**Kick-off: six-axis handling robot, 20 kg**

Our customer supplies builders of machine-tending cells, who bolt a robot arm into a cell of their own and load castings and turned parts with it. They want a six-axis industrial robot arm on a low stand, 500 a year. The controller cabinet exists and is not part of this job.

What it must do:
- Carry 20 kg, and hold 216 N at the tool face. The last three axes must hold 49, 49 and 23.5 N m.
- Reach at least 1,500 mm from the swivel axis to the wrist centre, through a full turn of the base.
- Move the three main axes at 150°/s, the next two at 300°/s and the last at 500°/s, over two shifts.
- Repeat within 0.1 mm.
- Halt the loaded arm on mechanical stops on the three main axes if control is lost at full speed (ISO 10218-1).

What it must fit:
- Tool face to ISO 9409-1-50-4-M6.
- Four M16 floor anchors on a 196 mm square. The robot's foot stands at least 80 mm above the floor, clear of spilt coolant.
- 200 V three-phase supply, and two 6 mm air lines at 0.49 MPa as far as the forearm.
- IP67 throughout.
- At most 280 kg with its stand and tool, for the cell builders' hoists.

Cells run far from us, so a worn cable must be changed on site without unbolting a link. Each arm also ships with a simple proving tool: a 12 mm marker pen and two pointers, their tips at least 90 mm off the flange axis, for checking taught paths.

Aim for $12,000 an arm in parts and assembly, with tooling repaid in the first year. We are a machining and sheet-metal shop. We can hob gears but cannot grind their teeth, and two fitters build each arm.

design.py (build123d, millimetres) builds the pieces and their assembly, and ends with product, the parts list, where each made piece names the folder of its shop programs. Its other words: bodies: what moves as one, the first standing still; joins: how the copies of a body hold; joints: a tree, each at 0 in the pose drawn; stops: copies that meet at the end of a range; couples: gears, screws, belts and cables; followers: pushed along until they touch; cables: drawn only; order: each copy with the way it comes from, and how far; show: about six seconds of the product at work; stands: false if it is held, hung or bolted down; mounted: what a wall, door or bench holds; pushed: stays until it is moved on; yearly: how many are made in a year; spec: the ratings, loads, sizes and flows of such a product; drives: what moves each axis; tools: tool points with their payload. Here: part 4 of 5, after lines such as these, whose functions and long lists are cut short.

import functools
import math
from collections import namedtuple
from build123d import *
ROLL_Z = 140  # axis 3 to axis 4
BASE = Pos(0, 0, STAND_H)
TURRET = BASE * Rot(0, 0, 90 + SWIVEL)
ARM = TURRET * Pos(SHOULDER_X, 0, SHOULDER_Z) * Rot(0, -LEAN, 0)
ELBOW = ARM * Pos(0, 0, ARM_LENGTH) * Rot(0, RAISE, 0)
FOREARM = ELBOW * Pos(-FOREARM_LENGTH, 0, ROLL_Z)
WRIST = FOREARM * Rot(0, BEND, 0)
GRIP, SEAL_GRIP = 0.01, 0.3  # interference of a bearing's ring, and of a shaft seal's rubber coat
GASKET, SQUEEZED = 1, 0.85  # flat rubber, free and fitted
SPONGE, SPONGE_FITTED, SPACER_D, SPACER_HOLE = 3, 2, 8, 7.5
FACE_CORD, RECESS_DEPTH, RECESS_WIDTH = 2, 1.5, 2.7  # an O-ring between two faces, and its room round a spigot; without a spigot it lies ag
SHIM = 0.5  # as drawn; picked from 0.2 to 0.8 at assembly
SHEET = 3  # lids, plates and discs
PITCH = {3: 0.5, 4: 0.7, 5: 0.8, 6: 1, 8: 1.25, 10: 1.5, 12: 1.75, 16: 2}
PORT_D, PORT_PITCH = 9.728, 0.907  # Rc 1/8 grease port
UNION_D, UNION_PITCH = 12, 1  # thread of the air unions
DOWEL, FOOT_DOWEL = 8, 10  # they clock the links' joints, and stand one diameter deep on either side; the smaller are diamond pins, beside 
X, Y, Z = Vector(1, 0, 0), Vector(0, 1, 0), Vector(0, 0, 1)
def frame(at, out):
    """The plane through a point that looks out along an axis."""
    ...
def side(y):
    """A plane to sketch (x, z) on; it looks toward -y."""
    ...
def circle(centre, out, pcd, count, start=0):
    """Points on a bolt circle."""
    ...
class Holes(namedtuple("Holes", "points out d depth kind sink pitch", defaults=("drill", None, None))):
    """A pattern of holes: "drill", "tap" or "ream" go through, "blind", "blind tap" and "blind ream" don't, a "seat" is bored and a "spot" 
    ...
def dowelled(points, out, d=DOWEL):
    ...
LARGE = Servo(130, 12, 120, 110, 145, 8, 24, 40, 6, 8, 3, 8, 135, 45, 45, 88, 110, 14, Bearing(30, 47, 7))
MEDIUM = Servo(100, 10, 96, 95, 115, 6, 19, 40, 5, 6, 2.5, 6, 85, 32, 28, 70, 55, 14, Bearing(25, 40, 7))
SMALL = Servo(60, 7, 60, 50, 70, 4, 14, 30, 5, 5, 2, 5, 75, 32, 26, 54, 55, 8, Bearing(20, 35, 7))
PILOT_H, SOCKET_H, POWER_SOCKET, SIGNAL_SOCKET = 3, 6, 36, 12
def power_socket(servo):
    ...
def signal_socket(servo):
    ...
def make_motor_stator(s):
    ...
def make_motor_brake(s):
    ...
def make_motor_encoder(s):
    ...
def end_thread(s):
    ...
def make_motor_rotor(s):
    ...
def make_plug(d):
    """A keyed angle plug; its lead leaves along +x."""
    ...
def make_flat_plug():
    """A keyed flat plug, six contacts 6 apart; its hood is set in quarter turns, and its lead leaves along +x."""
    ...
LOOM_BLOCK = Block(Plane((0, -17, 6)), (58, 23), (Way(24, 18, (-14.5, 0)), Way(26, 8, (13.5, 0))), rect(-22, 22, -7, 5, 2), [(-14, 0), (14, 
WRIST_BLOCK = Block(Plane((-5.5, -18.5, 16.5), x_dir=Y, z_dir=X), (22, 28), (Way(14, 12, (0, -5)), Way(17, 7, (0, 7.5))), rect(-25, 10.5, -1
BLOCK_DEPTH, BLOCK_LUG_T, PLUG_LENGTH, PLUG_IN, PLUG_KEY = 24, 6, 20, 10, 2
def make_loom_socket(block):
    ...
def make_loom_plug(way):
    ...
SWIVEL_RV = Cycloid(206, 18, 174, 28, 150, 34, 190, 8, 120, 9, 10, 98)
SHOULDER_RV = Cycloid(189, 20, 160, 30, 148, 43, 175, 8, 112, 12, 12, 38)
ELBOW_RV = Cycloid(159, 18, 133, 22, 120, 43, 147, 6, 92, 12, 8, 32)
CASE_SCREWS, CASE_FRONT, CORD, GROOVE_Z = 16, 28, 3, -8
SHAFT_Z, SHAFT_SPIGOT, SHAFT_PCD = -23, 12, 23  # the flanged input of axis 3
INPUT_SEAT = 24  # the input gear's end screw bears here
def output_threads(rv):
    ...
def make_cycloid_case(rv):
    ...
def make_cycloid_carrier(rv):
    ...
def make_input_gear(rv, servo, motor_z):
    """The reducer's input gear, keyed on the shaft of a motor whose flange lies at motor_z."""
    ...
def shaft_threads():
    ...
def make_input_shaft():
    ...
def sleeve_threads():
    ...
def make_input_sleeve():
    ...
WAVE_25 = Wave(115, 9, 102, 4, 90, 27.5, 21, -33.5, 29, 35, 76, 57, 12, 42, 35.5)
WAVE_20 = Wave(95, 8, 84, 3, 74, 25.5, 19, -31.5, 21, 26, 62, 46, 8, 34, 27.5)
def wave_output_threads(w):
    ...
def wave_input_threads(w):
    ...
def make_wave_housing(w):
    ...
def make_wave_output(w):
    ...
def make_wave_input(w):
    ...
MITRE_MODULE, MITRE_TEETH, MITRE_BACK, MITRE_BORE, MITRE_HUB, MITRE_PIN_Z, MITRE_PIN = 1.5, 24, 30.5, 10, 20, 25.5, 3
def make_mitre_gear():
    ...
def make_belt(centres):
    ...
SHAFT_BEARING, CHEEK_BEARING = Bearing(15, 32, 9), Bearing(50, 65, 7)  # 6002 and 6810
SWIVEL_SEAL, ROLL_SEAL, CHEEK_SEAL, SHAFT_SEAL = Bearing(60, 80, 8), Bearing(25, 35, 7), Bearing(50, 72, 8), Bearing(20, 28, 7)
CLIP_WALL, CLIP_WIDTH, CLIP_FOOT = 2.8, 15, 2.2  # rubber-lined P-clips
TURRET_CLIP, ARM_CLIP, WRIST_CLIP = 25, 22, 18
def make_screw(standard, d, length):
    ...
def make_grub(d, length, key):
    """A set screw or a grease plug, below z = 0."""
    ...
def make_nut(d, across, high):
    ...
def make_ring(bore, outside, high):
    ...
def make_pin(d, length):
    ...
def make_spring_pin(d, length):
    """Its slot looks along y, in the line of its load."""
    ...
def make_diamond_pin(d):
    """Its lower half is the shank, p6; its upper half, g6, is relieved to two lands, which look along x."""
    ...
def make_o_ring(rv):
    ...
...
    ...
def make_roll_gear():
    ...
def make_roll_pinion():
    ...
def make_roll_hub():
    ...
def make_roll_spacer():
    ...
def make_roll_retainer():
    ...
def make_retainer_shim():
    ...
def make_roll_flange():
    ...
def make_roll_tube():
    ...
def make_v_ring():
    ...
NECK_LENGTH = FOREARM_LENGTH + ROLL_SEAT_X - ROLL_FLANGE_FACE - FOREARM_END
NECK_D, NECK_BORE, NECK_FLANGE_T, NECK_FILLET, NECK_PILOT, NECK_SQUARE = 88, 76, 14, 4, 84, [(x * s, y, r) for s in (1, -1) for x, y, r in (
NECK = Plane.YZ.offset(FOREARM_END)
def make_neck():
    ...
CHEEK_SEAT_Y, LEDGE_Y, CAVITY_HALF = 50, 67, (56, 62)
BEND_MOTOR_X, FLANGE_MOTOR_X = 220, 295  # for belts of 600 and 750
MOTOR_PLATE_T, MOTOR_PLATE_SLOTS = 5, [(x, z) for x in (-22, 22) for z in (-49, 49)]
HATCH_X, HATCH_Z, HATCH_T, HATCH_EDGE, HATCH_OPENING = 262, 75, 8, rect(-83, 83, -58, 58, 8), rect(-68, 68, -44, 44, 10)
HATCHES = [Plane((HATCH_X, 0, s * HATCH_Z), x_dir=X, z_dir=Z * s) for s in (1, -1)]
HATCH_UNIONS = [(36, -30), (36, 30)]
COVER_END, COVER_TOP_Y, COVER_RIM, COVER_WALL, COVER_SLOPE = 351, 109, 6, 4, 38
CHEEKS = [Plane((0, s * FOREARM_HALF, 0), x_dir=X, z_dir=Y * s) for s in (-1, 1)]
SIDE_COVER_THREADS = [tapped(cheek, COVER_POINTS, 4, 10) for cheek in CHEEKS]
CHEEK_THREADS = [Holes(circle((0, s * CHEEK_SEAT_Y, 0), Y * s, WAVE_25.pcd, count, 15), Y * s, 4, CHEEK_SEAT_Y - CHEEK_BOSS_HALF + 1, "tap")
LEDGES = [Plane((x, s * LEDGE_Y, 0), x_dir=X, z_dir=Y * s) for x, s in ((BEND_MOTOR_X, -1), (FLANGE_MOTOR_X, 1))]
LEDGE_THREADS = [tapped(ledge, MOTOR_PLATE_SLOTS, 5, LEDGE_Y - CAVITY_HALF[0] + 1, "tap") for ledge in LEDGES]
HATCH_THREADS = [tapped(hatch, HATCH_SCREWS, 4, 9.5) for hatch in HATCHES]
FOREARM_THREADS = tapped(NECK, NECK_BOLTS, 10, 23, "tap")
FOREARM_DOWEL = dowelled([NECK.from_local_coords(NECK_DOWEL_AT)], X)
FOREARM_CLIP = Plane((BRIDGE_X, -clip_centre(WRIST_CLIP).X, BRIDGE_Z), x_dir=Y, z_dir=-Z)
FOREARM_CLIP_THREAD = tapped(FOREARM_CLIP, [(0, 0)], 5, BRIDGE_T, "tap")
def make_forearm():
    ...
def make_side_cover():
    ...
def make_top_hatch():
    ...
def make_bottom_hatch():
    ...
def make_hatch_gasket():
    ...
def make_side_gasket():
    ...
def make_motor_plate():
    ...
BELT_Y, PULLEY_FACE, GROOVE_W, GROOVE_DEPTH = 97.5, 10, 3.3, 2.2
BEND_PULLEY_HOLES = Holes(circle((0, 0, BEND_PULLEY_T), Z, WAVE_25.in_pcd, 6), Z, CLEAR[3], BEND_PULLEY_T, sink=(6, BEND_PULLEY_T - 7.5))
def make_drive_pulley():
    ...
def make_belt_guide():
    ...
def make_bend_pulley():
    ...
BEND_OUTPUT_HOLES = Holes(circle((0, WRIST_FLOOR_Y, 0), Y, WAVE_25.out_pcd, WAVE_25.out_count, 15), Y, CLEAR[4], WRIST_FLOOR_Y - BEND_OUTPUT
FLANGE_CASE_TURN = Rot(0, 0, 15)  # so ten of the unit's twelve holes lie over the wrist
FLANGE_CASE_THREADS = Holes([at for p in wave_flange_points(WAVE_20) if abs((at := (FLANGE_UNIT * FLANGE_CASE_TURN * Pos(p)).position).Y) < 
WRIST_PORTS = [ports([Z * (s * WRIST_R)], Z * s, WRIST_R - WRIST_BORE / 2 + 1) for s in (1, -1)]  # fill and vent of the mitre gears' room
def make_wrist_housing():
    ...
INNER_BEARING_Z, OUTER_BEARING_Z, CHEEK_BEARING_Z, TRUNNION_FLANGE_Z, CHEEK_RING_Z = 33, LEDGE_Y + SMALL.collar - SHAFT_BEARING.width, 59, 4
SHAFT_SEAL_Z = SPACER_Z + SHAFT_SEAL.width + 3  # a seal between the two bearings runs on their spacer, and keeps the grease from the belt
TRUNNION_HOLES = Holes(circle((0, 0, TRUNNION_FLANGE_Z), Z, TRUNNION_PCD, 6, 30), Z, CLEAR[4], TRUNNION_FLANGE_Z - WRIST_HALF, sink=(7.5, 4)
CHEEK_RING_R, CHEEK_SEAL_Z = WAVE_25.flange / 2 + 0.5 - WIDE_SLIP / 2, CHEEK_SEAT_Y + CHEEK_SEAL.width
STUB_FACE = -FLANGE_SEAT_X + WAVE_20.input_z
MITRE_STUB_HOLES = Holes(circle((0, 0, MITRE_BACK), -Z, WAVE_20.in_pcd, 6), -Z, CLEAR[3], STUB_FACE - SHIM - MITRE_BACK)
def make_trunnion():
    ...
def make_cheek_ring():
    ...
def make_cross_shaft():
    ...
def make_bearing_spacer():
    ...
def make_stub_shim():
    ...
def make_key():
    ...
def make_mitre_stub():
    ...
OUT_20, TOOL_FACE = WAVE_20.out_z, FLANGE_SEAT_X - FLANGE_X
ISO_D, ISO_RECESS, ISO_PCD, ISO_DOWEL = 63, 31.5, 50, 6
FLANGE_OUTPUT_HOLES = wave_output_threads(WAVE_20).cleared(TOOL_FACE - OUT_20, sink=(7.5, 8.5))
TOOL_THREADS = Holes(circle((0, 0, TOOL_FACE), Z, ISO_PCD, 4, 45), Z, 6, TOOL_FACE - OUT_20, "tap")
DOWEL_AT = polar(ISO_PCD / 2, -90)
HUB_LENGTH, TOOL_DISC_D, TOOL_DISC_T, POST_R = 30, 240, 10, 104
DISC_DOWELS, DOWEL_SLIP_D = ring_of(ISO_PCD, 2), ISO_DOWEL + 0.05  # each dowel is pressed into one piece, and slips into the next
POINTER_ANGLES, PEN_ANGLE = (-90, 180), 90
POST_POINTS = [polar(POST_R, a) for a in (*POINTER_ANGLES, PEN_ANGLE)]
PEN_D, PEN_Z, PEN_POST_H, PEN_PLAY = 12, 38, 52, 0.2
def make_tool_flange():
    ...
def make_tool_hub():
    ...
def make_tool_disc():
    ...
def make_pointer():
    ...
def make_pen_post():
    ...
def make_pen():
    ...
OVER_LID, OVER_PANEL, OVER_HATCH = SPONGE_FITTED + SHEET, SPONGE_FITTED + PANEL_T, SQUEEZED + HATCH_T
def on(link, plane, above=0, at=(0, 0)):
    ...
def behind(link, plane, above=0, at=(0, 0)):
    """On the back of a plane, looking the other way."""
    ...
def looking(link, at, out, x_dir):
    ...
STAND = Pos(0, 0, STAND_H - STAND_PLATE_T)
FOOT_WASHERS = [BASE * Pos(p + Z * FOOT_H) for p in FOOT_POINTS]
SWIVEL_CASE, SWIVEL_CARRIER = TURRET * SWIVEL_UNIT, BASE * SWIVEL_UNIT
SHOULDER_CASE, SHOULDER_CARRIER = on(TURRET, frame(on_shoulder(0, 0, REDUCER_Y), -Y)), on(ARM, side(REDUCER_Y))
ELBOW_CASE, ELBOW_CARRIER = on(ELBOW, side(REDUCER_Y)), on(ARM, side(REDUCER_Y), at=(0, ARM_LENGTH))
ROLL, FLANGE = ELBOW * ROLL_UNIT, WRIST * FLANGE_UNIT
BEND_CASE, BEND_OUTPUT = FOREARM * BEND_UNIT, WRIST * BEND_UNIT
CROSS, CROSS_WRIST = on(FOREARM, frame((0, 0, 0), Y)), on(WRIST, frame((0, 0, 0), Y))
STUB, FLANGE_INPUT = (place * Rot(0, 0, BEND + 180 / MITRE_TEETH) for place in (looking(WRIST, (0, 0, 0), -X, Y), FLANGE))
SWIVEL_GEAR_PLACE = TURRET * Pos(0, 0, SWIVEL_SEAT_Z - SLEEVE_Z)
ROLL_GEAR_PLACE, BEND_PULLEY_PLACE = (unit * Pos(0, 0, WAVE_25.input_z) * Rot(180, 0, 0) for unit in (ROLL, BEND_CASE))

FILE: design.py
# The motors of axes 1 to 6, and their rotors, which are turned to bring a pinion into mesh.
SERVOS = (LARGE, LARGE, MEDIUM, SMALL, SMALL, SMALL)
MOTORS = (looking(TURRET, (*SWIVEL_MOTOR_AT, MOTOR_PAD_Z), -Z, X), looking(TURRET, on_shoulder(0, 0, SHOULDER_MOTOR_Y), -Y, Z), looking(ELBOW, on_motor(ELBOW_MOTOR_Y), -Y, Z),
          looking(ELBOW, (ROLL_MOTOR_X, 0, ROLL_MOTOR_Z), -X, -Y), *[looking(FOREARM, ledge.origin, ledge.z_dir, Z) for ledge in LEDGES])
ROTOR_TURNS = (180 - SWIVEL_MOTOR_ANGLE + 180 / SWIVEL_PINION_TEETH, 0, ELBOW_MOTOR_ANGLE + 90 + 180 / ELBOW_PINION_TEETH, 270 + 180 / ROLL_PINION_TEETH, 0, 0)
MOTOR_SEALS = [motor * Pos(0, 0, PILOT_H - servo.seal.width) for motor, servo in zip(MOTORS, SERVOS)]
ROTORS = [motor * Rot(0, 0, turn) for motor, turn in zip(MOTORS, ROTOR_TURNS)]
SHOULDER_INPUT, ELBOW_INPUT = ROTORS[1] * Pos(0, 0, SHOULDER_MOTOR_Y - REDUCER_Y), ELBOW_CASE * Rot(0, 0, ELBOW_MOTOR_ANGLE)
ELBOW_GEAR_PLACE = ELBOW_INPUT * Pos(0, 0, SHAFT_Z) * Rot(180, 0, 0)
CROSS_PULLEY = CROSS * Pos(0, 0, LEDGE_Y)
SHAFT_ENDS = [place * Pos(0, 0, SMALL.reach + 0.3) for place in (*ROTORS[3:], CROSS_PULLEY)]
SWIVEL_SHAFT_END, ELBOW_SHAFT_END = ROTORS[0] * Pos(0, 0, LARGE.reach + 0.3), ROTORS[2] * Pos(0, 0, MEDIUM.reach + 0.3)
POWER_PLUGS = [motor * power_socket(servo) * Rot(0, 0, turn) for motor, servo, turn in zip(MOTORS, SERVOS, (0, 270, 180, 180, 90, 270))]
SIGNAL_PLUGS = [motor * signal_socket(servo) * Rot(0, 0, turn) for motor, servo, turn in zip(MOTORS, SERVOS, (90, 270, 180, 180, 90, 270))]

BATTERY_PAD = PADS[2]
BOARD_PLACE, PACK_PLACE = behind(BASE, BATTERY_PAD, SPONGE_FITTED - STANDOFF_LENGTH, BOARD_AT), behind(BASE, BATTERY_PAD, SPONGE_FITTED, PACK_AT)
PACK_SEALS = [on(BASE, BATTERY_PAD, OVER_LID, p) for p in PACK_POINTS]
INLET_SEATS = [on(BASE, PANEL, OVER_PANEL, (0, z)) for z in INLET_ZS]
INLETS = [seat * Pos(0, 0, SQUEEZED) for seat in INLET_SEATS]
FITTING_SEATS = [on(TURRET, SIDE_PORT, OVER_LID, SIDE_FITTING_AT), on(TURRET, REAR_PORT, OVER_LID), on(ELBOW, ELBOW_PORT, OVER_LID, ELBOW_FITTING_AT)]
FITTINGS = [seat * Pos(0, 0, SQUEEZED) for seat in FITTING_SEATS]
INSERT_TURNS = (0, -82, 210)  # each insert is turned to its bundle; the third is entered from outside
INSERTS = [fitting * Pos(0, 0, INSERT_Z + INSERT_T * flip) * Rot(180 * flip, 0, 0) * Rot(0, 0, turn) for fitting, flip, turn in zip(FITTINGS, (0, 0, 1), INSERT_TURNS)]
UNION_WALLS = ((on(BASE, PANEL, OVER_PANEL), PANEL_T, PANEL_UNIONS), (on(TURRET, SIDE_PORT, OVER_LID), SHEET, SIDE_UNIONS), (on(ELBOW, ELBOW_PORT, OVER_LID), SHEET, ELBOW_UNIONS),
               (on(FOREARM, HATCHES[0], OVER_HATCH), HATCH_T, HATCH_UNIONS))
UNION_SEATS = [face * Pos(*p) for face, _, points in UNION_WALLS for p in points]
UNION_NUTS = [face * Pos(*p, -wall) * Rot(0, 180, 0) for face, wall, points in UNION_WALLS for p in points]
UNIONS = [seat * Pos(0, 0, SQUEEZED) for seat in UNION_SEATS]
GREASE_PORTS = [head for link, port in ((BASE, SWIVEL_FILL), (TURRET, SWIVEL_VENT), (TURRET, SHOULDER_VENT), (ARM, hub_port(SHOULDER_HUB)), (ARM, hub_port(ELBOW_HUB)), (ELBOW, ELBOW_VENT),
                                        (ELBOW, ROLL_PORTS), (ELBOW, BEARING_PORTS), *[(WRIST, port) for port in WRIST_PORTS]) for head in port.heads(link)]
FOOT_DOWEL_PLACES = [BASE * Pos(p - Z * FOOT_DOWEL) for p in (FOOT_DOWELS[0], *SEAT_DOWEL)]
DIAMOND_PIN = looking(BASE, FOOT_DOWELS[1] - Z * FOOT_DOWEL, Z, Z.cross(FOOT_DOWELS[1]))

DOWEL_SEATS = [(BASE, dowelled(CARRIER_DOWEL, Z), Vector()), *[(ARM, hub_dowel(hub), Z * hub.z) for hub in (SHOULDER_HUB, ELBOW_HUB)], (ROLL, ROLL_DOWEL, Vector()), (FOREARM, FOREARM_DOWEL, NECK.origin)]
DOWELS = [looking(link, at - holes.out * DOWEL, holes.out, holes.out.cross(at - centre)) for link, holes, centre in DOWEL_SEATS for at in holes.points]  # their lands look round the spigot
STAY = behind(BASE, PANEL, SPONGE_FITTED, STAY_AT) * Rot(0, 0, 90)
STAY_CLIPS = [looking(STAY, at, X, Y * s) for at, s in zip(STAY_THREADS.points, (1, -1))]  # for the arm's cables, and for the turret's
ARM_CLIPS, WRIST_CLIPS = [STAY_CLIPS[0], on(TURRET, TURRET_CLIP_SEAT)], [on(ELBOW, SHELF_CLIP), on(FOREARM, FOREARM_CLIP)]
BLOCKS = [on(TURRET, TURRET_BLOCK), on(ELBOW, SHELF_BLOCK)]
LOOM_PLUGS, WRIST_PLUGS = ([on(place, block.face, -PLUG_IN, way.at) for way in block.ways] for place, block in zip(BLOCKS, (LOOM_BLOCK, WRIST_BLOCK)))  # power, then signal
EARTHS = [on(BASE, EARTH), on(TURRET, TURRET_BOND), on(ARM, ARM_BOND)]
SWIVEL_BUSHES = [BASE * Pos(0, 0, TUBE_END) * Rot(180, 0, 0), BASE * Pos(0, 0, TUBE_TOP)]
ROLL_BUSHES = [ROLL * Pos(0, 0, ROLL_TUBE_END) * Rot(180, 0, 0), ROLL * Pos(0, 0, ROLL_TUBE_MOUTH)]
HUB_RINGS = [BASE * Pos(0, 0, SEAT_FLOOR) * Rot(180, 0, 0), *[behind(ARM, side(OUTPUT_Y), at=(0, hub.z)) for hub in (SHOULDER_HUB, ELBOW_HUB)]]
CLAMP_RINGS = [on(ARM, side(hub.web_y), at=(0, hub.z)) for hub in (SHOULDER_HUB, ELBOW_HUB)]
DOG, CUPS = on(TURRET, frame((*DOG_AT, DOG_SEAT_Z), -Z)), [on(TURRET, face) for face in STOP_FACES]
ELBOW_CUPS = [on(ARM, face) for face in ELBOW_STOP_FACES]
CUP_CAPS = [cup * Pos(0, 0, height) for cups, height in ((CUPS, CUP_H), (ELBOW_CUPS, ELBOW_CUP_H)) for cup in cups]
SHELF_SADDLE = on(TURRET, TURRET_BRACKET, TURRET_BRACKET_H, (BRACKET_SHELF, 0)) * Rot(0, 0, 90)
SADDLES = [behind(ARM, GUARD, at=(z, 0)) * Rot(0, 0, 90) for z in GUARD_SADDLES]
SADDLE_NUTS = [saddle * Pos(x, 0, SADDLE_T) for saddle in SADDLES for x in (-SADDLE_SCREWS, SADDLE_SCREWS)]
DISCS = [on(ARM, side(hub.face_y), at=(0, hub.z)) for hub in (SHOULDER_HUB, ELBOW_HUB)]
TOOL = FLANGE * Pos(0, 0, TOOL_FACE + HUB_LENGTH)
PEN_POST_PLACE = TOOL * Pos(*POST_POINTS[-1], TOOL_DISC_T) * Rot(0, 0, PEN_ANGLE)
SPONGES = {"Cover gasket": (BASE, COVER_THREADS), "Panel gasket": (BASE, [PANEL_THREADS]), "Lid gasket": (TURRET, [LID_THREADS]), "Port gasket": (TURRET, PORT_THREADS), "Elbow gasket": (ELBOW, [ELBOW_PORT_THREADS])}
SPACERS = [(f"{name}-{k}", place) for name, (link, patterns) in SPONGES.items() for k, holes in enumerate(patterns, 1) for place in holes.heads(link)]  # each with its gasket
MITRE_PIN_PLACE = Pos(-MITRE_HUB / 2, 0, MITRE_PIN_Z) * Rot(0, 90, 0)

Screws = namedtuple("Screws", "body standard d length places finish", defaults=("blackened steel",))
CAP, BUTTON, CREAM = "ISO4762", "ISO7380", "#dfdcc6 paint"


def lid_screws(body, link, *patterns):
    return Screws(body, BUTTON, 5, 14, [head for holes in patterns for head in holes.heads(link, OVER_LID)], CREAM)


def motor_screws(body, length, *axes):
    s = SERVOS[axes[0] - 1]
    return Screws(body, CAP, s.screw, length, [head for n in axes for head in Holes(circle((0, 0, 0), -Z, s.pcd, 4, 45), -Z, s.screw, 0).heads(MOTORS[n - 1], s.plate)])


def end_screw(body, place):
    return Screws(body, BUTTON, SMALL.end, 12, [place * Pos(0, 0, SMALL_WASHER[2])])


# Every screw is set with a sealing thread locker.
SCREWS = {
    "Foot bolt": Screws("base", CAP, 16, 40, [washer * Pos(0, 0, 3) for washer in FOOT_WASHERS]),
    "Seat screw": Screws("base", CAP, 8, 30, SEAT_THREADS.heads(BASE, SEAT_TOP - DRUM_TOP), CREAM),
    "Swivel carrier screw": Screws("base", CAP, 10, 45, CARRIER_HOLES.heads(BASE)),
    "Swivel tube screw": Screws("base", CAP, 5, 12, TUBE_THREADS.heads(BASE, TUBE_FLANGE_T)),
    "Cover screw": lid_screws("base", BASE, *COVER_THREADS),
    "Panel screw": Screws("base", BUTTON, 5, 16, PANEL_THREADS.heads(BASE, OVER_PANEL), CREAM),
    "Earth screw": Screws("base", CAP, 5, 10, EARTH_THREAD.heads(BASE, TERMINAL_T + 0.5), "zinc steel"),
    "Stay clip screw": Screws("base", CAP, 5, 8, STAY_THREADS.heads(STAY, CLIP_FOOT)),
    "Inlet screw": Screws("base", CAP, 4, 10, INLET_THREADS.heads(on(BASE, PANEL, SPONGE_FITTED), SQUEEZED + 4)),
    "Board screw": Screws("base", CAP, 3, 5, BOARD.holes[0].heads(BOARD_PLACE)),
    "Battery screw": Screws("base", BUTTON, 4, 10, [seal * Pos(0, 0, PACK_SEAL[2]) for seal in PACK_SEALS], CREAM),
    "Swivel case screw": Screws("turret", CAP, 8, 30, SWIVEL_CASE_THREADS.heads(TURRET, SWIVEL_RV.thick), CREAM),
    "Lug screw": Screws("turret", CAP, 16, 20, [head for holes in LUG_THREADS for head in holes.heads(TURRET)]),
    "Dog screw": Screws("turret", CAP, 6, 20, DOG_THREADS.heads(TURRET, DOG_T)),
    "Buffer screw": Screws("turret", BUTTON, 6, 16, [head for holes in CUP_THREADS for head in holes.heads(TURRET, CUP_FLOOR)]),
    "Turret earth screw": Screws("turret", CAP, 5, 10, TURRET_BOND_THREAD.heads(TURRET, TERMINAL_T + 0.5), "zinc steel"),
    "Turret socket screw": Screws("turret", CAP, 4, 14, TURRET_BLOCK_THREADS.heads(TURRET, BLOCK_LUG_T)),
    "Turret clip screw": Screws("turret", CAP, 5, 10, TURRET_CLIP_THREAD.heads(TURRET, CLIP_FOOT)),
    "Shelf saddle screw": Screws("turret", CAP, 5, 8, SHELF_THREADS.heads(on(TURRET, TURRET_BRACKET), SADDLE_T)),
    "Large motor screw": motor_screws("turret", 25, 1, 2),
    "Shoulder case screw": Screws("turret", CAP, 8, 35, SHOULDER_CASE_THREADS.heads(TURRET, SHOULDER_RV.thick)),
    "Lid screw": lid_screws("turret", TURRET, LID_THREADS),
    "Port screw": lid_screws("turret", TURRET, *PORT_THREADS),
    "Turret fitting screw": Screws("turret", CAP, 4, 10, [head for seat in FITTING_SEATS[:2] for head in FITTING_THREADS.heads(seat, SHEET)]),
    "Shoulder bracket screw": Screws("turret", CAP, 6, 12, TURRET_BRACKET_THREADS.heads(TURRET, BRACKET_T)),
    "Swivel gear screw": Screws("swivel input", CAP, 6, 25, SWIVEL_GEAR_HOLES.heads(SWIVEL_GEAR_PLACE, -SWIVEL_GEAR_HOLES.sink[1])),
    "Swivel pinion screw": Screws("rotor 1", BUTTON, 8, 20, [SWIVEL_SHAFT_END * Pos(0, 0, LARGE_WASHER[2])]),
    "Shoulder input screw": Screws("rotor 2", CAP, 8, 50, [SHOULDER_INPUT * Pos(0, 0, INPUT_SEAT)]),
    "Shoulder arm screw": Screws("lower arm", CAP, 12, 45, hub_holes(SHOULDER_HUB).heads(ARM, SHEET)),
    "Elbow arm screw": Screws("lower arm", CAP, 8, 35, hub_holes(ELBOW_HUB).heads(ARM, SHEET)),
    "Disc screw": Screws("lower arm", BUTTON, 4, 10, hub_threads(SHOULDER_HUB).heads(ARM, SHEET) + hub_threads(ELBOW_HUB).heads(ARM, SHEET)),
    "Harness cover screw": Screws("lower arm", BUTTON, 5, 12, GUARD_THREADS.heads(ARM, GUARD_T), CREAM),
    "Saddle screw": Screws("lower arm", BUTTON, 5, 10, GUARD_SADDLE_HOLES.heads(on(ARM, GUARD)), CREAM),
    "Arm earth screw": Screws("lower arm", CAP, 5, 10, ARM_BOND_THREAD.heads(ARM, TERMINAL_T + 0.5), "zinc steel"),
    "Elbow buffer screw, thread lock": Screws("lower arm", BUTTON, 6, 16, [head for holes in ELBOW_CUP_THREADS for head in holes.heads(ARM, CUP_FLOOR)]),
    "Elbow case screw": Screws("elbow", CAP, 6, 30, ELBOW_CASE_THREADS.heads(ELBOW, ELBOW_RV.thick)),
    "Medium motor screw": motor_screws("elbow", 20, 3),
    "Motor cover screw": Screws("elbow", CAP, 4, 14, POT_THREADS.heads(ELBOW, SQUEEZED + POT_RIM), CREAM),
    "Roll case screw": Screws("elbow", CAP, 4, 16, ROLL_CASE_THREADS.heads(ELBOW, WAVE_25.thick)),
    "Retainer screw": Screws("elbow", CAP, 5, 16, RETAINER_THREADS.heads(ELBOW, RETAINER_T)),
    "Loom shelf screw": Screws("elbow", CAP, 4, 10, SHELF_FOOT_THREADS.heads(ELBOW, BRACKET_T)),
    "Elbow socket screw": Screws("elbow", CAP, 4, 12, BLOCK_THREADS.heads(ELBOW, BLOCK_LUG_T)),
    "Elbow clip screw": Screws("elbow", CAP, 5, 8, SHELF_CLIP_THREAD.heads(ELBOW, CLIP_FOOT)),
    "Valve seat screw": Screws("elbow", BUTTON, 8, 10, VALVE_THREADS.heads(ELBOW), CREAM),
    "Roll motor screw": motor_screws("elbow", 16, 4),
    "Rear cover screw": Screws("elbow", CAP, 5, 25, REAR_THREADS.heads(ELBOW, SQUEEZED + REAR_COVER_EAR), CREAM),
    "Elbow plate screw": lid_screws("elbow", ELBOW, ELBOW_PORT_THREADS),
    "Elbow fitting screw": Screws("elbow", CAP, 4, 10, FITTING_THREADS.heads(FITTING_SEATS[2], SHEET)),
    "Elbow bracket screw": Screws("elbow", CAP, 6, 12, ELBOW_BRACKET_THREADS.heads(ELBOW, BRACKET_T)),
    "Elbow gear screw": Screws("elbow input", CAP, 4, 16, ELBOW_GEAR_HOLES.heads(ELBOW_GEAR_PLACE, -ELBOW_GEAR_HOLES.sink[1])),
    "Elbow pinion screw": Screws("rotor 3", BUTTON, 6, 12, [ELBOW_SHAFT_END * Pos(0, 0, MEDIUM_WASHER[2])]),
    "Roll gear screw": Screws("roll input", CAP, 3, 16, ROLL_GEAR_HOLES.heads(ROLL_GEAR_PLACE)),
    "Roll pinion screw": end_screw("rotor 4", SHAFT_ENDS[0]),
    "Roll output screw": Screws("forearm", CAP, 4, 16, ROLL_OUTPUT_HOLES.heads(ROLL, -ROLL_OUTPUT_HOLES.sink[1])),
    "Roll tube screw": Screws("forearm", CAP, 3, 8, ROLL_TUBE_CUTS[0].heads(ROLL)),
    "Roll flange screw": Screws("forearm", CAP, 6, 30, ROLL_FLANGE_HOLES.heads(ROLL, -ROLL_FLANGE_HOLES.sink[1])),
    "Neck screw": Screws("forearm", CAP, 8, 30, NECK_THREADS.heads(ROLL, NECK_FLANGE_T), CREAM),
    "Forearm screw": Screws("forearm", CAP, 10, 30, FOREARM_THREADS.heads(FOREARM, NECK_FLANGE_T), CREAM),
    "Forearm clip screw": Screws("forearm", CAP, 5, 12, FOREARM_CLIP_THREAD.heads(FOREARM, CLIP_FOOT)),
    "Wrist motor screw": motor_screws("forearm", 12, 5, 6),
    "Motor plate screw": Screws("forearm", CAP, 5, 16, [head for holes in LEDGE_THREADS for head in holes.heads(FOREARM, MOTOR_PLATE_T)]),
    "Cheek screw": Screws("forearm", CAP, 4, 16, [head for holes in CHEEK_THREADS for head in holes.heads(FOREARM, WAVE_25.thick)]),
    "Side cover screw": Screws("forearm", CAP, 4, 14, [head for holes in SIDE_COVER_THREADS for head in holes.heads(FOREARM, SQUEEZED + COVER_RIM)]),
    "Hatch screw": Screws("forearm", CAP, 4, 16, [head for holes in HATCH_THREADS for head in holes.heads(FOREARM, OVER_HATCH)], CREAM),
    "Bend pulley screw": Screws("bend input", CAP, 3, 12, BEND_PULLEY_HOLES.heads(BEND_PULLEY_PLACE, -BEND_PULLEY_HOLES.sink[1])),
    "Bend motor pulley screw": end_screw("rotor 5", SHAFT_ENDS[1]),
    "Flange motor pulley screw": end_screw("rotor 6", SHAFT_ENDS[2]),
    "Cross shaft screw": end_screw("cross shaft", SHAFT_ENDS[3]),
    "Bend output screw": Screws("wrist", CAP, 4, 14, BEND_OUTPUT_HOLES.heads(WRIST)),
    "Trunnion screw": Screws("wrist", CAP, 4, 12, TRUNNION_HOLES.heads(CROSS_WRIST, -TRUNNION_HOLES.sink[1])),
    "Flange case screw": Screws("wrist", CAP, 3, 14, FLANGE_CASE_THREADS.heads(WRIST, WAVE_20.thick)),
    "Mitre stub screw": Screws("flange input", CAP, 3, 8, MITRE_STUB_HOLES.heads(STUB)),
    "Flange output screw": Screws("flange", CAP, 4, 12, FLANGE_OUTPUT_HOLES.heads(FLANGE, -FLANGE_OUTPUT_HOLES.sink[1])),
    "Tool screw": Screws("flange", CAP, 6, 50, TOOL_THREADS.heads(FLANGE, HUB_LENGTH + TOOL_DISC_T)),
    "Post screw": Screws("flange", CAP, 6, 20, [TOOL * Pos(*p, 0) * Rot(180, 0, 0) for p in POST_POINTS]),
}


def screws(name):
    s = SCREWS[name]
    return [place * make_screw(s.standard, s.d, s.length) for place in s.places]


def each(places, piece):
    return [place * piece for place in places]


if __name__ == "__main__":
    assembly = Compound(children=[
        Location() * make_stand_foot(),  # Stand foot-1
        Pos(0, 0, STAND_SHEET) * make_stand_post(),  # Stand post-1
        STAND * make_stand_plate(),  # Stand plate-1
        BASE * make_pedestal(),  # Pedestal-1
        *each(FOOT_DOWEL_PLACES, make_pin(FOOT_DOWEL, 2 * FOOT_DOWEL)),  # Foot dowel
        DIAMOND_PIN * make_diamond_pin(FOOT_DOWEL),  # Diamond pin-1
        *each(DOWELS, make_diamond_pin(DOWEL)),  # Dowel
        *each(FOOT_WASHERS, make_ring(17, 30, 3)),  # Foot washer
        *each([on(BASE, pad) for pad in PADS], make_cover_gasket()),  # Cover gasket
        *each([place for _, place in SPACERS], make_ring(5.3, SPACER_D, SPONGE_FITTED)),  # Gasket spacer
        *each([on(BASE, pad, SPONGE_FITTED) for pad in PADS[:2]], make_pedestal_cover()),  # Pedestal cover
        on(BASE, BATTERY_PAD, SPONGE_FITTED) * make_battery_cover(),  # Battery cover-1
        *each([behind(BASE, BATTERY_PAD, SPONGE_FITTED, p) for p in STANDOFF_POINTS], make_standoff()),  # Standoff
        *each(PACK_SEALS, make_ring(*PACK_SEAL)),  # Battery screw seal
        BOARD_PLACE * make_battery_board(),  # Battery board-1
        PACK_PLACE * make_battery_pack(),  # Battery pack-1
        *each(EARTHS, make_ring_terminal()),  # Earth terminal
        *each([place * Pos(0, 0, TERMINAL_T) for place in EARTHS], make_ring(5.3, 11, 0.5)),  # Earth washer
        on(BASE, PANEL) * make_panel_gasket(),  # Panel gasket-1
        on(BASE, PANEL, SPONGE_FITTED) * make_connector_panel(),  # Connector panel-1
        STAY * make_cable_stay(),  # Cable stay-1
        STAY_CLIPS[1] * make_p_clip(TURRET_CLIP),  # Large clip-1
        *each(ARM_CLIPS, make_p_clip(ARM_CLIP)),  # Medium clip
        *each(WRIST_CLIPS, make_p_clip(WRIST_CLIP)),  # Small clip
        BLOCKS[0] * make_loom_socket(LOOM_BLOCK),  # Loom socket-1
        LOOM_PLUGS[0] * make_loom_plug(LOOM_BLOCK.ways[0]),  # Loom plug-1
        LOOM_PLUGS[1] * make_loom_plug(LOOM_BLOCK.ways[1]),  # Loom signal plug-1
        BLOCKS[1] * make_loom_socket(WRIST_BLOCK),  # Wrist socket-1
        WRIST_PLUGS[0] * make_loom_plug(WRIST_BLOCK.ways[0]),  # Wrist plug-1
        WRIST_PLUGS[1] * make_loom_plug(WRIST_BLOCK.ways[1]),  # Wrist signal plug-1
        *each(INLET_SEATS, make_inlet_gasket()),  # Inlet gasket
        INLETS[0] * make_inlet(3, 10),  # Power inlet-1
        INLETS[1] * make_inlet(4, 10),  # Signal inlet-1
        *each(UNIONS, make_air_union()),  # Air union
        *each(UNION_SEATS, make_ring(UNION_D, 16, GASKET)),  # Union seal
        *each(UNION_NUTS, make_nut(UNION_D, *UNION_HEX)),  # Union nut
        BASE * Pos(*STOP_PIVOT, BOX_TOP) * make_swing_stop(),  # Swing stop-1
        BASE * Pos(*STOP_PIVOT, BOX_TOP + PIVOT_LENGTH - PIVOT_SUNK) * make_stop_pivot(),  # Stop pivot-1

        *each(STOP_PIN_HOLES.heads(BASE, -STOP_PIN_HOLES.depth), make_pin(STOP_PIN_D - BOND_GAP, STOP_PIN_LENGTH)),  # Stop pin
        BASE * Rot(180, 0, 0) * make_face_ring(FOOT_RING),  # Foot O-ring-1
        BASE * Pos(0, 0, DRUM_TOP) * make_face_ring(DRUM_MOUTH),  # Seat O-ring-1
        BASE * make_swivel_seat(),  # Swivel seat-1
        BASE * make_swivel_tube(),  # Swivel tube-1
        *each(SWIVEL_BUSHES, make_edge_bush(TUBE_BORE, 2)),  # Swivel edge bush
        BASE * Pos(0, 0, CARRIER_Z) * make_face_ring(CARRIER_RING),  # Carrier O-ring-1
        *each(HUB_RINGS, make_face_ring(HUB_RING)),  # Hub O-ring
        SWIVEL_CARRIER * make_cycloid_carrier(SWIVEL_RV),  # Swivel carrier-1
        SWIVEL_CASE * make_cycloid_case(SWIVEL_RV),  # Swivel case-1
        SWIVEL_CASE * make_input_sleeve(),  # Swivel input sleeve-1
        SWIVEL_CASE * Pos(0, 0, GROOVE_Z) * make_o_ring(SWIVEL_RV),  # Swivel O-ring-1
        SWIVEL_GEAR_PLACE * make_swivel_gear(),  # Swivel gear-1
        ROTORS[0] * make_swivel_pinion(),  # Swivel pinion-1
        SWIVEL_SHAFT_END * make_ring(*LARGE_WASHER),  # Large end washer-1
        TURRET * make_turret(),  # Turret-1
        TURRET * Pos(0, 0, GEAR_ROOF_Z + SWIVEL_SEAL.width) * Rot(180, 0, 0) * make_lip_seal(SWIVEL_SEAL),  # Swivel seal-1
        DOG * make_stop_dog(),  # Stop dog-1
        DOG * Pos(0, 0, DOG_H) * make_ring(DOG_PIN - SEAL_GRIP, *DOG_SLEEVE),  # Dog sleeve-1
        *each(CUPS, make_crush_cup()),  # Crush cup
        *each(ELBOW_CUPS, make_elbow_crush_cup()),  # Elbow crush cup
        *each(CUP_CAPS, make_cup_cap()),  # Cup cap
        *each([cap * Pos(0, 0, CUP_CAP_T) for cap in CUP_CAPS], make_buffer()),  # Buffer
        *each(GREASE_PORTS, make_grub(PORT_D, 8, 5)),  # Grease plug
        *each(MOTORS[:2], make_motor_stator(LARGE)),  # Large motor stator
        *each(ROTORS[:2], make_motor_rotor(LARGE)),  # Large motor rotor
        *each(MOTORS[:2], make_motor_brake(LARGE)),  # Large motor brake
        *each(MOTORS[:2], make_motor_encoder(LARGE)),  # Large motor encoder
        *each(MOTOR_SEALS[:2], make_lip_seal(LARGE.seal)),  # Large motor seal
        *each(POWER_PLUGS[:2], make_plug(POWER_SOCKET)),  # Large power plug
        *each(POWER_PLUGS[2:], make_flat_plug()),  # Small power plug
        *each(SIGNAL_PLUGS, make_plug(SIGNAL_SOCKET)),  # Encoder plug
        on(TURRET, LID) * make_lid_gasket(),  # Lid gasket-1
        on(TURRET, LID, SPONGE_FITTED) * make_turret_lid(),  # Turret lid-1
        on(TURRET, LID, OVER_LID, REST_AT) * make_cable_rest(),  # Cable rest-1
        *each([on(TURRET, port) for port in (SIDE_PORT, REAR_PORT)], make_port_gasket()),  # Port gasket
        on(TURRET, SIDE_PORT, SPONGE_FITTED) * make_side_plate(),  # Side plate-1
        on(TURRET, REAR_PORT, SPONGE_FITTED) * make_rear_plate(),  # Rear plate-1
        *each(FITTING_SEATS, make_fitting_gasket()),  # Fitting gasket
        *each([fitting * Pos(0, 0, INSERT_Z - BUSH_LENGTH) for fitting in FITTINGS], make_ring(BUSH_BORE, BUSH_D, BUSH_LENGTH)),  # Cable bush
        *each(FITTINGS, make_harness_fitting()),  # Harness fitting
        *each(INSERTS[::2], make_arm_insert()),  # Arm insert
        INSERTS[1] * make_turret_insert(),  # Turret insert-1
        *each(FITTINGS, make_gland_nut()),  # Gland nut
        on(TURRET, TURRET_BRACKET) * make_shoulder_bracket(),  # Shoulder bracket-1
        *each([*SADDLES, SHELF_SADDLE], make_saddle()),  # Saddle
        *each(SADDLE_NUTS, make_nut(5, 8, 4.7)),  # Saddle nut
        SHOULDER_CASE * make_cycloid_case(SHOULDER_RV),  # Shoulder case-1
        SHOULDER_CARRIER * make_cycloid_carrier(SHOULDER_RV),  # Shoulder carrier-1
        SHOULDER_INPUT * make_input_gear(SHOULDER_RV, LARGE, REDUCER_Y - SHOULDER_MOTOR_Y),  # Shoulder input gear-1
        SHOULDER_CASE * Pos(0, 0, GROOVE_Z) * make_o_ring(SHOULDER_RV),  # Shoulder O-ring-1
        ARM * make_lower_arm(),  # Lower arm-1
        CLAMP_RINGS[0] * make_shoulder_ring(),  # Shoulder ring-1
        CLAMP_RINGS[1] * make_elbow_ring(),  # Elbow ring-1
        DISCS[0] * make_shoulder_disc(),  # Shoulder disc-1
        DISCS[1] * make_elbow_disc(),  # Elbow disc-1
        on(ARM, GUARD) * make_harness_cover(),  # Harness cover-1
        ELBOW_CASE * make_cycloid_case(ELBOW_RV),  # Elbow case-1
        ELBOW_CARRIER * make_cycloid_carrier(ELBOW_RV),  # Elbow carrier-1
        ELBOW_INPUT * make_input_shaft(),  # Elbow input shaft-1
        ELBOW_GEAR_PLACE * make_elbow_gear(),  # Elbow gear-1
        ROTORS[2] * make_elbow_pinion(),  # Elbow pinion-1
        ELBOW_SHAFT_END * make_ring(*MEDIUM_WASHER),  # Medium end washer-1
        ELBOW_CASE * Pos(0, 0, GROOVE_Z) * make_o_ring(ELBOW_RV),  # Elbow O-ring-1
        ELBOW * make_elbow_housing(),  # Elbow housing-1
        MOTORS[2] * make_motor_stator(MEDIUM),  # Medium motor stator-1
        ROTORS[2] * make_motor_rotor(MEDIUM),  # Medium motor rotor-1
        MOTORS[2] * make_motor_brake(MEDIUM),  # Medium motor brake-1
        MOTORS[2] * make_motor_encoder(MEDIUM),  # Medium motor encoder-1
        MOTOR_SEALS[2] * make_lip_seal(MEDIUM.seal),  # Medium motor seal-1
        on(ELBOW, frame(on_motor(ELBOW_FAR_Y), Y)) * make_motor_gasket(),  # Motor gasket-1
        ELBOW * Pos(0, SQUEEZED, 0) * make_motor_cover(),  # Motor cover-1
        on(ELBOW, Plane.YZ.offset(ELBOW_BACK)) * make_rear_gasket(),  # Rear gasket-1
        ELBOW * Pos(SQUEEZED, 0, 0) * make_rear_cover(),  # Rear cover-1
        on(ELBOW, ELBOW_PORT) * make_elbow_gasket(),  # Elbow gasket-1
        on(ELBOW, ELBOW_PORT, SPONGE_FITTED) * make_elbow_plate(),  # Elbow plate-1
        on(ELBOW, ELBOW_BRACKET_SEAT) * make_elbow_bracket(),  # Elbow bracket-1
        on(ELBOW, SHELF_SEAT) * make_loom_shelf(),  # Loom shelf-1
        *each(MOTORS[3:], make_motor_stator(SMALL)),  # Small motor stator
        *each(ROTORS[3:], make_motor_rotor(SMALL)),  # Small motor rotor
        *each(MOTORS[3:], make_motor_brake(SMALL)),  # Small motor brake
        *each(MOTORS[3:], make_motor_encoder(SMALL)),  # Small motor encoder
        *each(MOTOR_SEALS[3:], make_lip_seal(SMALL.seal)),  # Small motor seal
        *each(SHAFT_ENDS[:3], make_ring(*SMALL_WASHER)),  # Small end washer
        ROTORS[3] * make_roll_pinion(),  # Roll pinion-1
        ROLL_GEAR_PLACE * make_roll_gear(),  # Roll gear-1
        *each([ROLL, BEND_CASE], make_wave_housing(WAVE_25)),  # Wave housing
        *each([ROLL, BEND_OUTPUT], make_wave_output(WAVE_25)),  # Wave output
        *each([ROLL, BEND_CASE], make_wave_input(WAVE_25)),  # Wave generator
        looking(ELBOW, (ROLL_MOTOR_X, 0, ROLL_Z), -X, Y) * make_lip_seal(ROLL_SEAL),  # Roll seal-1
        ROLL * make_roll_spacer(),  # Roll spacer-1
        ROLL * Pos(0, 0, ROLL_BEARING_Z) * make_roll_bearing_outer_ring(),  # Roll bearing outer ring-1
        ROLL * Pos(0, 0, ROLL_BEARING_Z) * make_roll_bearing_inner_ring(),  # Roll bearing inner ring-1
        ROLL * make_roll_hub(),  # Roll hub-1
        ROLL * Pos(0, 0, NOSE_Z) * make_retainer_shim(),  # Retainer shim-1
        ROLL * make_roll_retainer(),  # Roll retainer-1
        ROLL * make_roll_flange(),  # Roll flange-1
        ROLL * Pos(0, 0, ROLL_FLANGE_BACK - V_RING_H) * make_v_ring(),  # V-ring-1
        ROLL * make_roll_tube(),  # Roll tube-1
        *each(ROLL_BUSHES, make_end_bush(ROLL_TUBE_BORE, ROLL_SEAL.bore)),  # Roll edge bush
        on(FOREARM, NECK) * make_neck(),  # Neck-1
        on(FOREARM, NECK, NECK_LENGTH) * make_face_ring(NECK_SPIGOT),  # Neck O-ring-1
        on(FOREARM, NECK) * make_face_ring(NECK_PILOT),  # Forearm O-ring-1
        FOREARM * make_forearm(),  # Forearm-1
        *each([on(FOREARM, cheek) for cheek in CHEEKS], make_side_gasket()),  # Side gasket
        *each([on(FOREARM, hatch) for hatch in HATCHES], make_hatch_gasket()),  # Hatch gasket
        *each([on(FOREARM, cheek, SQUEEZED) for cheek in CHEEKS], make_side_cover()),  # Side cover
        on(FOREARM, HATCHES[0], SQUEEZED) * make_top_hatch(),  # Top hatch-1
        on(FOREARM, HATCHES[1], SQUEEZED) * make_bottom_hatch(),  # Bottom hatch-1
        *each([on(FOREARM, ledge) for ledge in LEDGES], make_motor_plate()),  # Motor plate
        *each([*ROTORS[4:], CROSS_PULLEY], make_drive_pulley()),  # Drive pulley
        BEND_PULLEY_PLACE * make_bend_pulley(),  # Bend pulley-1
        SHAFT_ENDS[3] * make_belt_guide(),  # Belt guide-1
        on(FOREARM, side(-BELT_Y)) * make_belt(BEND_MOTOR_X),  # Bend belt-1
        on(FOREARM, side(BELT_Y)) * make_belt(FLANGE_MOTOR_X),  # Flange belt-1
        CROSS * make_cheek_ring(),  # Cheek ring-1
        CROSS * Pos(0, 0, CHEEK_SEAL_Z) * Rot(180, 0, 0) * make_lip_seal(CHEEK_SEAL),  # Cheek seal-1
        CROSS * Pos(0, 0, CHEEK_BEARING_Z) * make_outer_ring(CHEEK_BEARING),  # Cheek bearing outer ring-1
        CROSS * Pos(0, 0, CHEEK_BEARING_Z) * make_inner_ring(CHEEK_BEARING),  # Cheek bearing inner ring-1
        WRIST * make_wrist_housing(),  # Wrist housing-1
        CROSS_WRIST * make_trunnion(),  # Trunnion-1
        CROSS_WRIST * Pos(0, 0, SHAFT_SEAL_Z) * Rot(180, 0, 0) * make_lip_seal(SHAFT_SEAL),  # Shaft seal-1
        *each([CROSS * Pos(0, 0, z) for z in (INNER_BEARING_Z, OUTER_BEARING_Z)], make_outer_ring(SHAFT_BEARING)),  # Shaft bearing outer ring
        *each([CROSS * Pos(0, 0, z) for z in (INNER_BEARING_Z, OUTER_BEARING_Z)], make_inner_ring(SHAFT_BEARING)),  # Shaft bearing inner ring
        CROSS * make_cross_shaft(),  # Cross shaft-1
        CROSS * Pos(0, 0, INNER_BEARING_Z - SHIM) * make_ring(15.1, 21, SHIM),  # Shaft shim-1
        CROSS * make_bearing_spacer(),  # Bearing spacer-1
        CROSS * make_key(),  # Key-1
        *each([CROSS, STUB], make_mitre_gear()),  # Mitre gear
        *each([CROSS * MITRE_PIN_PLACE, STUB * MITRE_PIN_PLACE], make_spring_pin(MITRE_PIN, MITRE_HUB)),  # Mitre pin
        STUB * make_mitre_stub(),  # Mitre stub-1
        STUB * Pos(0, 0, STUB_FACE - SHIM) * make_stub_shim(),  # Stub shim-1
        FLANGE * FLANGE_CASE_TURN * make_wave_housing(WAVE_20),  # Flange wave housing-1
        FLANGE * make_wave_output(WAVE_20),  # Flange wave output-1
        FLANGE_INPUT * make_wave_input(WAVE_20),  # Flange wave generator-1
        FLANGE * make_tool_flange(),  # Tool flange-1
        *each([FLANGE * Pos(*DOWEL_AT, TOOL_FACE - 7), *[TOOL * Pos(*p, -ISO_DOWEL) for p in DISC_DOWELS]], make_pin(ISO_DOWEL, 12)),  # Tool dowel
        FLANGE * make_tool_hub(),  # Tool hub-1
        TOOL * make_tool_disc(),  # Tool disc-1
        *each([TOOL * Pos(*p, TOOL_DISC_T) for p in POST_POINTS[:-1]], make_pointer()),  # Pointer
        PEN_POST_PLACE * make_pen_post(),  # Pen post-1
        PEN_POST_PLACE * Pos(0, 0, PEN_Z - PEN_PLAY / 2) * Rot(0, 90, 0) * make_pen(),  # Pen-1
        PEN_POST_PLACE * Pos(0, 0, PEN_POST_H - PEN_PLAY / 2) * make_grub(5, 8, 2.5),  # Pen screw-1
        *screws("Foot bolt"),  # Foot bolt
        *screws("Seat screw"),  # Seat screw
        *screws("Swivel carrier screw"),  # Swivel carrier screw
        *screws("Swivel tube screw"),  # Swivel tube screw
        *screws("Cover screw"),  # Cover screw
        *screws("Panel screw"),  # Panel screw
        *screws("Earth screw"),  # Earth screw
        *screws("Stay clip screw"),  # Stay clip screw
        *screws("Inlet screw"),  # Inlet screw
        *screws("Board screw"),  # Board screw
        *screws("Battery screw"),  # Battery screw
        *screws("Swivel case screw"),  # Swivel case screw
        *screws("Lug screw"),  # Lug screw
        *screws("Dog screw"),  # Dog screw
        *screws("Buffer screw"),  # Buffer screw
        *screws("Turret earth screw"),  # Turret earth screw
        *screws("Turret socket screw"),  # Turret socket screw
        *screws("Turret clip screw"),  # Turret clip screw
        *screws("Shelf saddle screw"),  # Shelf saddle screw
        *screws("Large motor screw"),  # Large motor screw
        *screws("Shoulder case screw"),  # Shoulder case screw
        *screws("Lid screw"),  # Lid screw
        *screws("Port screw"),  # Port screw
        *screws("Turret fitting screw"),  # Turret fitting screw
        *screws("Shoulder bracket screw"),  # Shoulder bracket screw
        *screws("Swivel gear screw"),  # Swivel gear screw
        *screws("Swivel pinion screw"),  # Swivel pinion screw
        *screws("Shoulder input screw"),  # Shoulder input screw
        *screws("Shoulder arm screw"),  # Shoulder arm screw
        *screws("Elbow arm screw"),  # Elbow arm screw
        *screws("Disc screw"),  # Disc screw
        *screws("Harness cover screw"),  # Harness cover screw
        *screws("Saddle screw"),  # Saddle screw
        *screws("Arm earth screw"),  # Arm earth screw
        *screws("Elbow buffer screw, thread lock"),  # Elbow buffer screw, thread lock
        *screws("Elbow case screw"),  # Elbow case screw
        *screws("Medium motor screw"),  # Medium motor screw
        *screws("Motor cover screw"),  # Motor cover screw
        *screws("Roll case screw"),  # Roll case screw
        *screws("Retainer screw"),  # Retainer screw
        *screws("Loom shelf screw"),  # Loom shelf screw
        *screws("Elbow socket screw"),  # Elbow socket screw
        *screws("Elbow clip screw"),  # Elbow clip screw
        *screws("Valve seat screw"),  # Valve seat screw
        *screws("Roll motor screw"),  # Roll motor screw
        *screws("Rear cover screw"),  # Rear cover screw
        *screws("Elbow plate screw"),  # Elbow plate screw
        *screws("Elbow fitting screw"),  # Elbow fitting screw
        *screws("Elbow bracket screw"),  # Elbow bracket screw
        *screws("Elbow gear screw"),  # Elbow gear screw
        *screws("Elbow pinion screw"),  # Elbow pinion screw
        *screws("Roll gear screw"),  # Roll gear screw
        *screws("Roll pinion screw"),  # Roll pinion screw
        *screws("Roll output screw"),  # Roll output screw
        *screws("Roll tube screw"),  # Roll tube screw
        *screws("Roll flange screw"),  # Roll flange screw
        *screws("Neck screw"),  # Neck screw
        *screws("Forearm screw"),  # Forearm screw
        *screws("Forearm clip screw"),  # Forearm clip screw
        *screws("Wrist motor screw"),  # Wrist motor screw
        *screws("Motor plate screw"),  # Motor plate screw
        *screws("Cheek screw"),  # Cheek screw
        *screws("Side cover screw"),  # Side cover screw
        *screws("Hatch screw"),  # Hatch screw
        *screws("Bend pulley screw"),  # Bend pulley screw
        *screws("Bend motor pulley screw"),  # Bend motor pulley screw
        *screws("Flange motor pulley screw"),  # Flange motor pulley screw
        *screws("Cross shaft screw"),  # Cross shaft screw
        *screws("Bend output screw"),  # Bend output screw
        *screws("Trunnion screw"),  # Trunnion screw
        *screws("Flange case screw"),  # Flange case screw
        *screws("Mitre stub screw"),  # Mitre stub screw
        *screws("Flange output screw"),  # Flange output screw
        *screws("Tool screw"),  # Tool screw
        *screws("Post screw"),  # Post screw
    ])


# ================================================================ the product
def xyz(v):
    return [round(c, 4) for c in v]


def point(link, *at):
    return xyz((link * Pos(*at)).position)


def way(link, direction=Z):
    return xyz((link * Pos(direction)).position - link.position)


def copies(name, first, last=None):
    return [f"{name}-{k}" for k in range(first, (last or first) + 1)]


def ones(*names):
    return [name if name[-1].isdigit() or name[0] == "@" else f"{name}-1" for name in names]


def female(holes):
    return [{"male": False, "d": holes.d, "pitch": holes.lead, "from": xyz(Vector(p)), "to": xyz(Vector(p) - holes.out * holes.depth)} for p in holes.points]


def male(d, pitch, start, end):
    return [{"male": True, "d": d, "pitch": pitch, "from": [0, 0, start], "to": [0, 0, end]}]


def bought(name, material, finish, grams, threads=()):
    return {"bought": name, "material": material, "finish": finish, "grams": grams, **({"threads": threads} if threads else {})}


def motor_pieces(size, servo, name, grams):
    return {f"{size} motor stator": bought(name, "steel", BLACK, grams[0]), f"{size} motor rotor": bought(name, "steel", "steel", grams[1], female(end_thread(servo))),
            f"{size} motor brake": bought(name, "steel", BLACK, grams[2]), f"{size} motor encoder": bought(name, "PBT-GF30", "black plastic", grams[3]),
            f"{size} motor seal": bought(name, "rubber FKM", RUBBER, grams[4])}


def cycloid_pieces(joint, rv, name, input_name, grams, finish, threads=()):
    return {f"{joint} case": bought(name, "steel", finish, grams[0]), f"{joint} carrier": bought(name, "steel", "steel", grams[1], female(output_threads(rv))),
            f"{joint} {input_name}": bought(name, "steel", "steel", grams[2], threads), f"{joint} O-ring": bought(f"O-ring {rv.body - 5} x {CORD} NBR", "rubber NBR", RUBBER, 4)}


def wave_pieces(prefix, w, name, grams, finish):
    return {f"{prefix} housing": bought(name, "steel", finish, grams[0]), f"{prefix} output": bought(name, "steel", "steel", grams[1], female(wave_output_threads(w))),
            f"{prefix} generator": bought(name, "steel", "steel", grams[2], female(wave_input_threads(w)))}


BLACK, GREY, RUBBER = "black paint", "#7d848a paint", "black rubber"
MADE = [
    ("cast iron", CREAM, ["Pedestal", "Turret"]),
    ("aluminium A356", CREAM, ["Lower arm", "Elbow housing", "Rear cover", "Motor cover", "Neck", "Forearm", "Side cover", "Wrist housing"]),
    ("mild steel S235", GREY, ["Stand foot", "Stand post", "Stand plate"]),
    ("mild steel S235", CREAM, ["Pedestal cover", "Battery cover", "Connector panel", "Turret lid", "Side plate", "Rear plate", "Elbow plate", "Harness cover", "Cable rest", "Cable stay"]),
    ("mild steel S235", BLACK, ["Shoulder disc", "Elbow disc", "Saddle"]),
    ("structural steel S355", BLACK, ["Shoulder bracket", "Elbow bracket"]),
    ("structural steel S355", "blackened steel", ["Shoulder ring", "Elbow ring"]),
    ("wear steel 450 HB", "blackened steel", ["Swing stop"]),
    ("stainless steel 304", "steel", ["Stub shim", "Retainer shim"]),
    ("mild steel S235", "blackened steel", ["Motor plate", "Loom shelf", "Crush cup", "Elbow crush cup", "Cup cap"]),
    ("steel C45", CREAM, ["Swivel seat", "Roll retainer"]),
    ("steel C45", "blackened steel", ["Swivel tube", "Roll tube", "Roll spacer", "Trunnion", "Cross shaft", "Bearing spacer", "Belt guide", "Mitre stub", "Tool flange"]),
    ("alloy steel 42CrMo4", "blackened steel", ["Stop dog"]),
    ("alloy steel 42CrMo4", "steel", ["Swivel gear", "Swivel pinion", "Elbow gear", "Elbow pinion", "Roll gear", "Roll pinion"]),
    ("aluminium 6061-T6", CREAM, ["Roll flange", "Top hatch", "Bottom hatch"]),
    ("aluminium 6061-T6", "aluminium", ["Harness fitting", "Gland nut", "Roll hub", "Drive pulley", "Bend pulley", "Cheek ring", "Pointer", "Pen post"]),
    ("aluminium 6061-T6", BLACK, ["Tool hub", "Tool disc"]),
    ("rubber NBR", RUBBER, ["Inlet gasket", "Fitting gasket", "Motor gasket", "Rear gasket", "Side gasket", "Hatch gasket", "Turret insert", "Arm insert"]),
    ("foam", RUBBER, list(SPONGES)),  # closed-cell CR sponge, ASTM D1056 2C3
    ("FR4", "green plastic", ["Battery board"])]

THREADED = {"Harness fitting": {"threads": male(GLAND_THREAD, GLAND_PITCH, GLAND_TO, GLAND_FROM)},
            "Gland nut": {"threads": female(Holes([(0, 0, NUT_FROM)], -Z, GLAND_THREAD, NUT_TO - NUT_FROM, pitch=GLAND_PITCH))}}
BOUGHT = {
    **motor_pieces("Large", LARGE, "AC servo motor 200 V 3 kW 9.55 Nm at 3000 rpm, 17 A, 5000 rpm at most, 24 V brake, absolute encoder, IP67, with FKM oil seal", (5700, 1900, 1600, 300, 12)),
    **motor_pieces("Medium", MEDIUM, "AC servo motor 200 V 1 kW 3.18 Nm, 6000 rpm at most, 24 V brake, absolute encoder, IP67, with FKM oil seal", (2700, 850, 800, 150, 9)),
    **motor_pieces("Small", SMALL, "AC servo motor 200 V 400 W 1.27 Nm, 6000 rpm at most, 24 V brake, absolute encoder, IP67, with FKM oil seal", (900, 330, 400, 70, 7)),
    **cycloid_pieces("Swivel", SWIVEL_RV, "hollow cycloidal reducer 60:1, 490 Nm, with seal and main bearings for 1764 Nm of tilt, 3528 momentary", "input sleeve", (5200, 5800, 2000), CREAM, female(sleeve_threads())),
    **cycloid_pieces("Shoulder", SHOULDER_RV, "cycloidal reducer 141:1, 1000 Nm, with main bearings and seal", "input gear", (2800, 8700, 500), CREAM),
    **cycloid_pieces("Elbow", ELBOW_RV, "cycloidal reducer 101:1, 412 Nm, with main bearings and seal", "input shaft", (1500, 4300, 300), CREAM, female(shaft_threads())),
    **wave_pieces("Wave", WAVE_25, "hollow strain wave reducer 25-80, with crossed roller bearing and seals", (1428, 420, 200), "steel"),
    **wave_pieces("Flange wave", WAVE_20, "hollow strain wave reducer 20-50, with crossed roller bearing and seals", (938, 276, 120), CREAM),
    "Large power plug": bought("keyed angle plug, size 20, 6 poles, 250 V 46 A, IP67", "PA6", "black plastic", 110),
    "Small power plug": bought("keyed flat motor plug, 6 poles, 250 V 8 A, 20 A peak, IP67", "PA6", "black plastic", 15),
    "Loom plug": bought("keyed latching power plug, 24 poles at 3.8, 250 V 10 A, 20 A peak", "PA6", "black plastic", 14),
    "Loom signal plug": bought("keyed latching signal plug, 24 poles at 2 and shield, 50 V 2 A", "PA6", "grey plastic", 6),
    "Loom socket": bought("block of two keyed sockets: 24 poles at 3.8, 250 V 10 A, 20 A peak, and 24 poles at 2 and shield, 50 V 2 A", "PA6", "black plastic", 40),
    "Wrist plug": bought("keyed latching power plug, 12 poles at 3.2, 250 V 5 A, 10 A peak", "PA6", "black plastic", 6),
    "Wrist signal plug": bought("keyed latching signal plug, 12 poles at 2 and shield, 50 V 2 A", "PA6", "grey plastic", 3),
    "Wrist socket": bought("block of two keyed sockets: 12 poles at 3.2, 250 V 5 A, 10 A peak, and 12 poles at 2 and shield, 50 V 2 A", "PA6", "black plastic", 20),
    "Encoder plug": bought("keyed angle plug, 7 poles, shielded, IP67", "PA6", "black plastic", 10),
    "Power inlet": bought("modular industrial connector 16 B, 400 V, 9 poles of 40 A, 21 of 16 A and earth", "zinc", "grey paint", 260),
    "Signal inlet": bought("industrial connector 16 B, 40 poles and earth, 50 V 10 A", "zinc", "grey paint", 240),
    "Battery pack": bought("encoder backup pack, two primary lithium cells 3.6 V in a closed case, with diodes", "ABS", "black plastic", 55, female(PACK_THREADS)),
    "Standoff": bought("tapped weld bush M3, 5 x 6, for stud welding", "mild steel S235", "steel", 0.7, female(Holes([(0, 0, STANDOFF_LENGTH)], Z, 3, STANDOFF_THREAD))),
    "Earth terminal": bought("crimp ring terminal M5, bare, 1.5-2.5 mm2", "copper", "tin", 0.8),
    "Air union": bought("push-in bulkhead union for 6 mm hose, 10 bar", "brass", "nickel", 14, male(UNION_D, UNION_PITCH, 0, -UNION_THREAD)),
    "Union nut": bought("lock nut M12 x 1 for a bulkhead union", "brass", "nickel", 2, female(Holes([(0, 0, UNION_HEX[1])], Z, UNION_D, UNION_HEX[1], pitch=UNION_PITCH))),
    "Gasket spacer": bought("steel spacer ring 5.3 x 8 x 2", "steel", "zinc steel", 0.4),
    "Battery screw seal": bought("flat sealing washer 4 x 8 x 1 nylon", "PA6", "white plastic", 0.1),
    "Union seal": bought("flat sealing washer 12 x 16 x 1 NBR", "rubber NBR", RUBBER, 0.1),
    "Diamond pin": bought("diamond locating pin 10 x 20, hardened and ground, head g6, shank p6", "steel", "steel", 10),
    "Dowel": bought("diamond locating pin 8 x 16, hardened and ground, head g6, shank p6", "steel", "steel", 5),
    "Stop pin": bought("hardened and ground pin 20 f7 x 50", "steel", "steel", 122),
    "Grease plug": bought("screw plug R1/8", "steel", CREAM, 4, male(PORT_D, PORT_PITCH, 0, -8)),
    "Stop pivot": bought("shoulder screw 16 x 30, M12, ISO 7379, 12.9", "steel", "blackened steel", 99, male(PIVOT_THREAD, PITCH[PIVOT_THREAD], -PIVOT_LENGTH, -PIVOT_LENGTH - PIVOT_THREAD_LENGTH)),
    "Buffer": bought("self-adhesive polyurethane stop pad 22 x 3, 95 Shore A", "TPU", "black plastic", 1.4),
    "Dog sleeve": bought("polyurethane bush 20 x 28 x 20, 95 Shore A", "TPU", "#d8b020 plastic", 7),
    **{f"{size} clip": bought(f"P-clip {d} mm, band 15 wide, rubber-lined steel, M5", "steel", "zinc steel", d - 4) for size, d in (("Large", TURRET_CLIP), ("Medium", ARM_CLIP), ("Small", WRIST_CLIP))},
    "Swivel edge bush": bought(f"nylon edge bush for a {TUBE_BORE} mm bore", "PA6", "black plastic", 6),
    "Roll edge bush": bought(f"nylon push-on end bush for {ROLL_SEAL.bore} mm conduit, bore {ROLL_TUBE_BORE}", "PA6", "black plastic", 2),
    **{f"Roll bearing {ring} ring": bought("crossed roller bearing 80 x 120 x 16, split outer ring, 42.1 kN", "bearing steel", "steel", grams) for ring, grams in (("inner", 297.6), ("outer", 402.4))},
    "Shaft seal": bought("shaft seal 20 x 28 x 7 FKM", "rubber FKM", RUBBER, 4),
    "Swivel seal": bought("shaft seal 60 x 80 x 8 NBR", "rubber NBR", RUBBER, 25),
    "Roll seal": bought("shaft seal 25 x 35 x 7 NBR", "rubber NBR", RUBBER, 6),
    "Cheek seal": bought("shaft seal 50 x 72 x 8 NBR", "rubber NBR", RUBBER, 22),
    **{f"{name} O-ring": bought(f"O-ring {bore} x {FACE_CORD} NBR", "rubber NBR", RUBBER, 1) for name, bore in (("Foot", FOOT_RING), ("Seat", DRUM_MOUTH), ("Carrier", CARRIER_RING), ("Hub", HUB_RING), ("Neck", NECK_SPIGOT), ("Forearm", NECK_PILOT))},
    "Shaft shim": bought("shim ring DIN 988 15 x 21 x 0.5", "steel", "steel", 0.7),
    "Cable bush": bought("rubber cable bush 28 x 34 x 22 NBR", "rubber NBR", RUBBER, 8),
    "V-ring": bought("V-ring seal 100 NBR", "rubber NBR", RUBBER, 10),
    "Bend belt": bought("timing belt HTD 600-5M-9", "rubber CR", RUBBER, 22),
    "Flange belt": bought("timing belt HTD 750-5M-9", "rubber CR", RUBBER, 27),
    "Mitre gear": bought("mitre gear, module 1.5, 24 teeth, hardened", "steel", "blackened steel", 65),
    "Mitre pin": {**bought("slotted spring pin ISO 8752 3 x 20, heavy duty, 6.32 kN", "spring steel", "oiled spring steel", 0.66), "flexible": True},
    "Key": bought("parallel key DIN 6885 A 5 x 5 x 16", "steel", "steel", 3),
    "Large end washer": bought("hardened washer 8.4 x 30 x 4", "steel", "blackened steel", 20),
    "Medium end washer": bought("hardened washer 6.4 x 24 x 2.5", "steel", "blackened steel", 8),
    "Small end washer": bought("hardened washer 5.3 x 20 x 2.5", "steel", "blackened steel", 6),
    "Cheek bearing inner ring": bought("ball bearing 6810-2RS, 50 x 65 x 7", "steel", "steel", 20),
    "Cheek bearing outer ring": bought("ball bearing 6810-2RS, 50 x 65 x 7", "steel", "steel", 32),
    "Pen": bought("marker pen", "PP", "white plastic", 12),
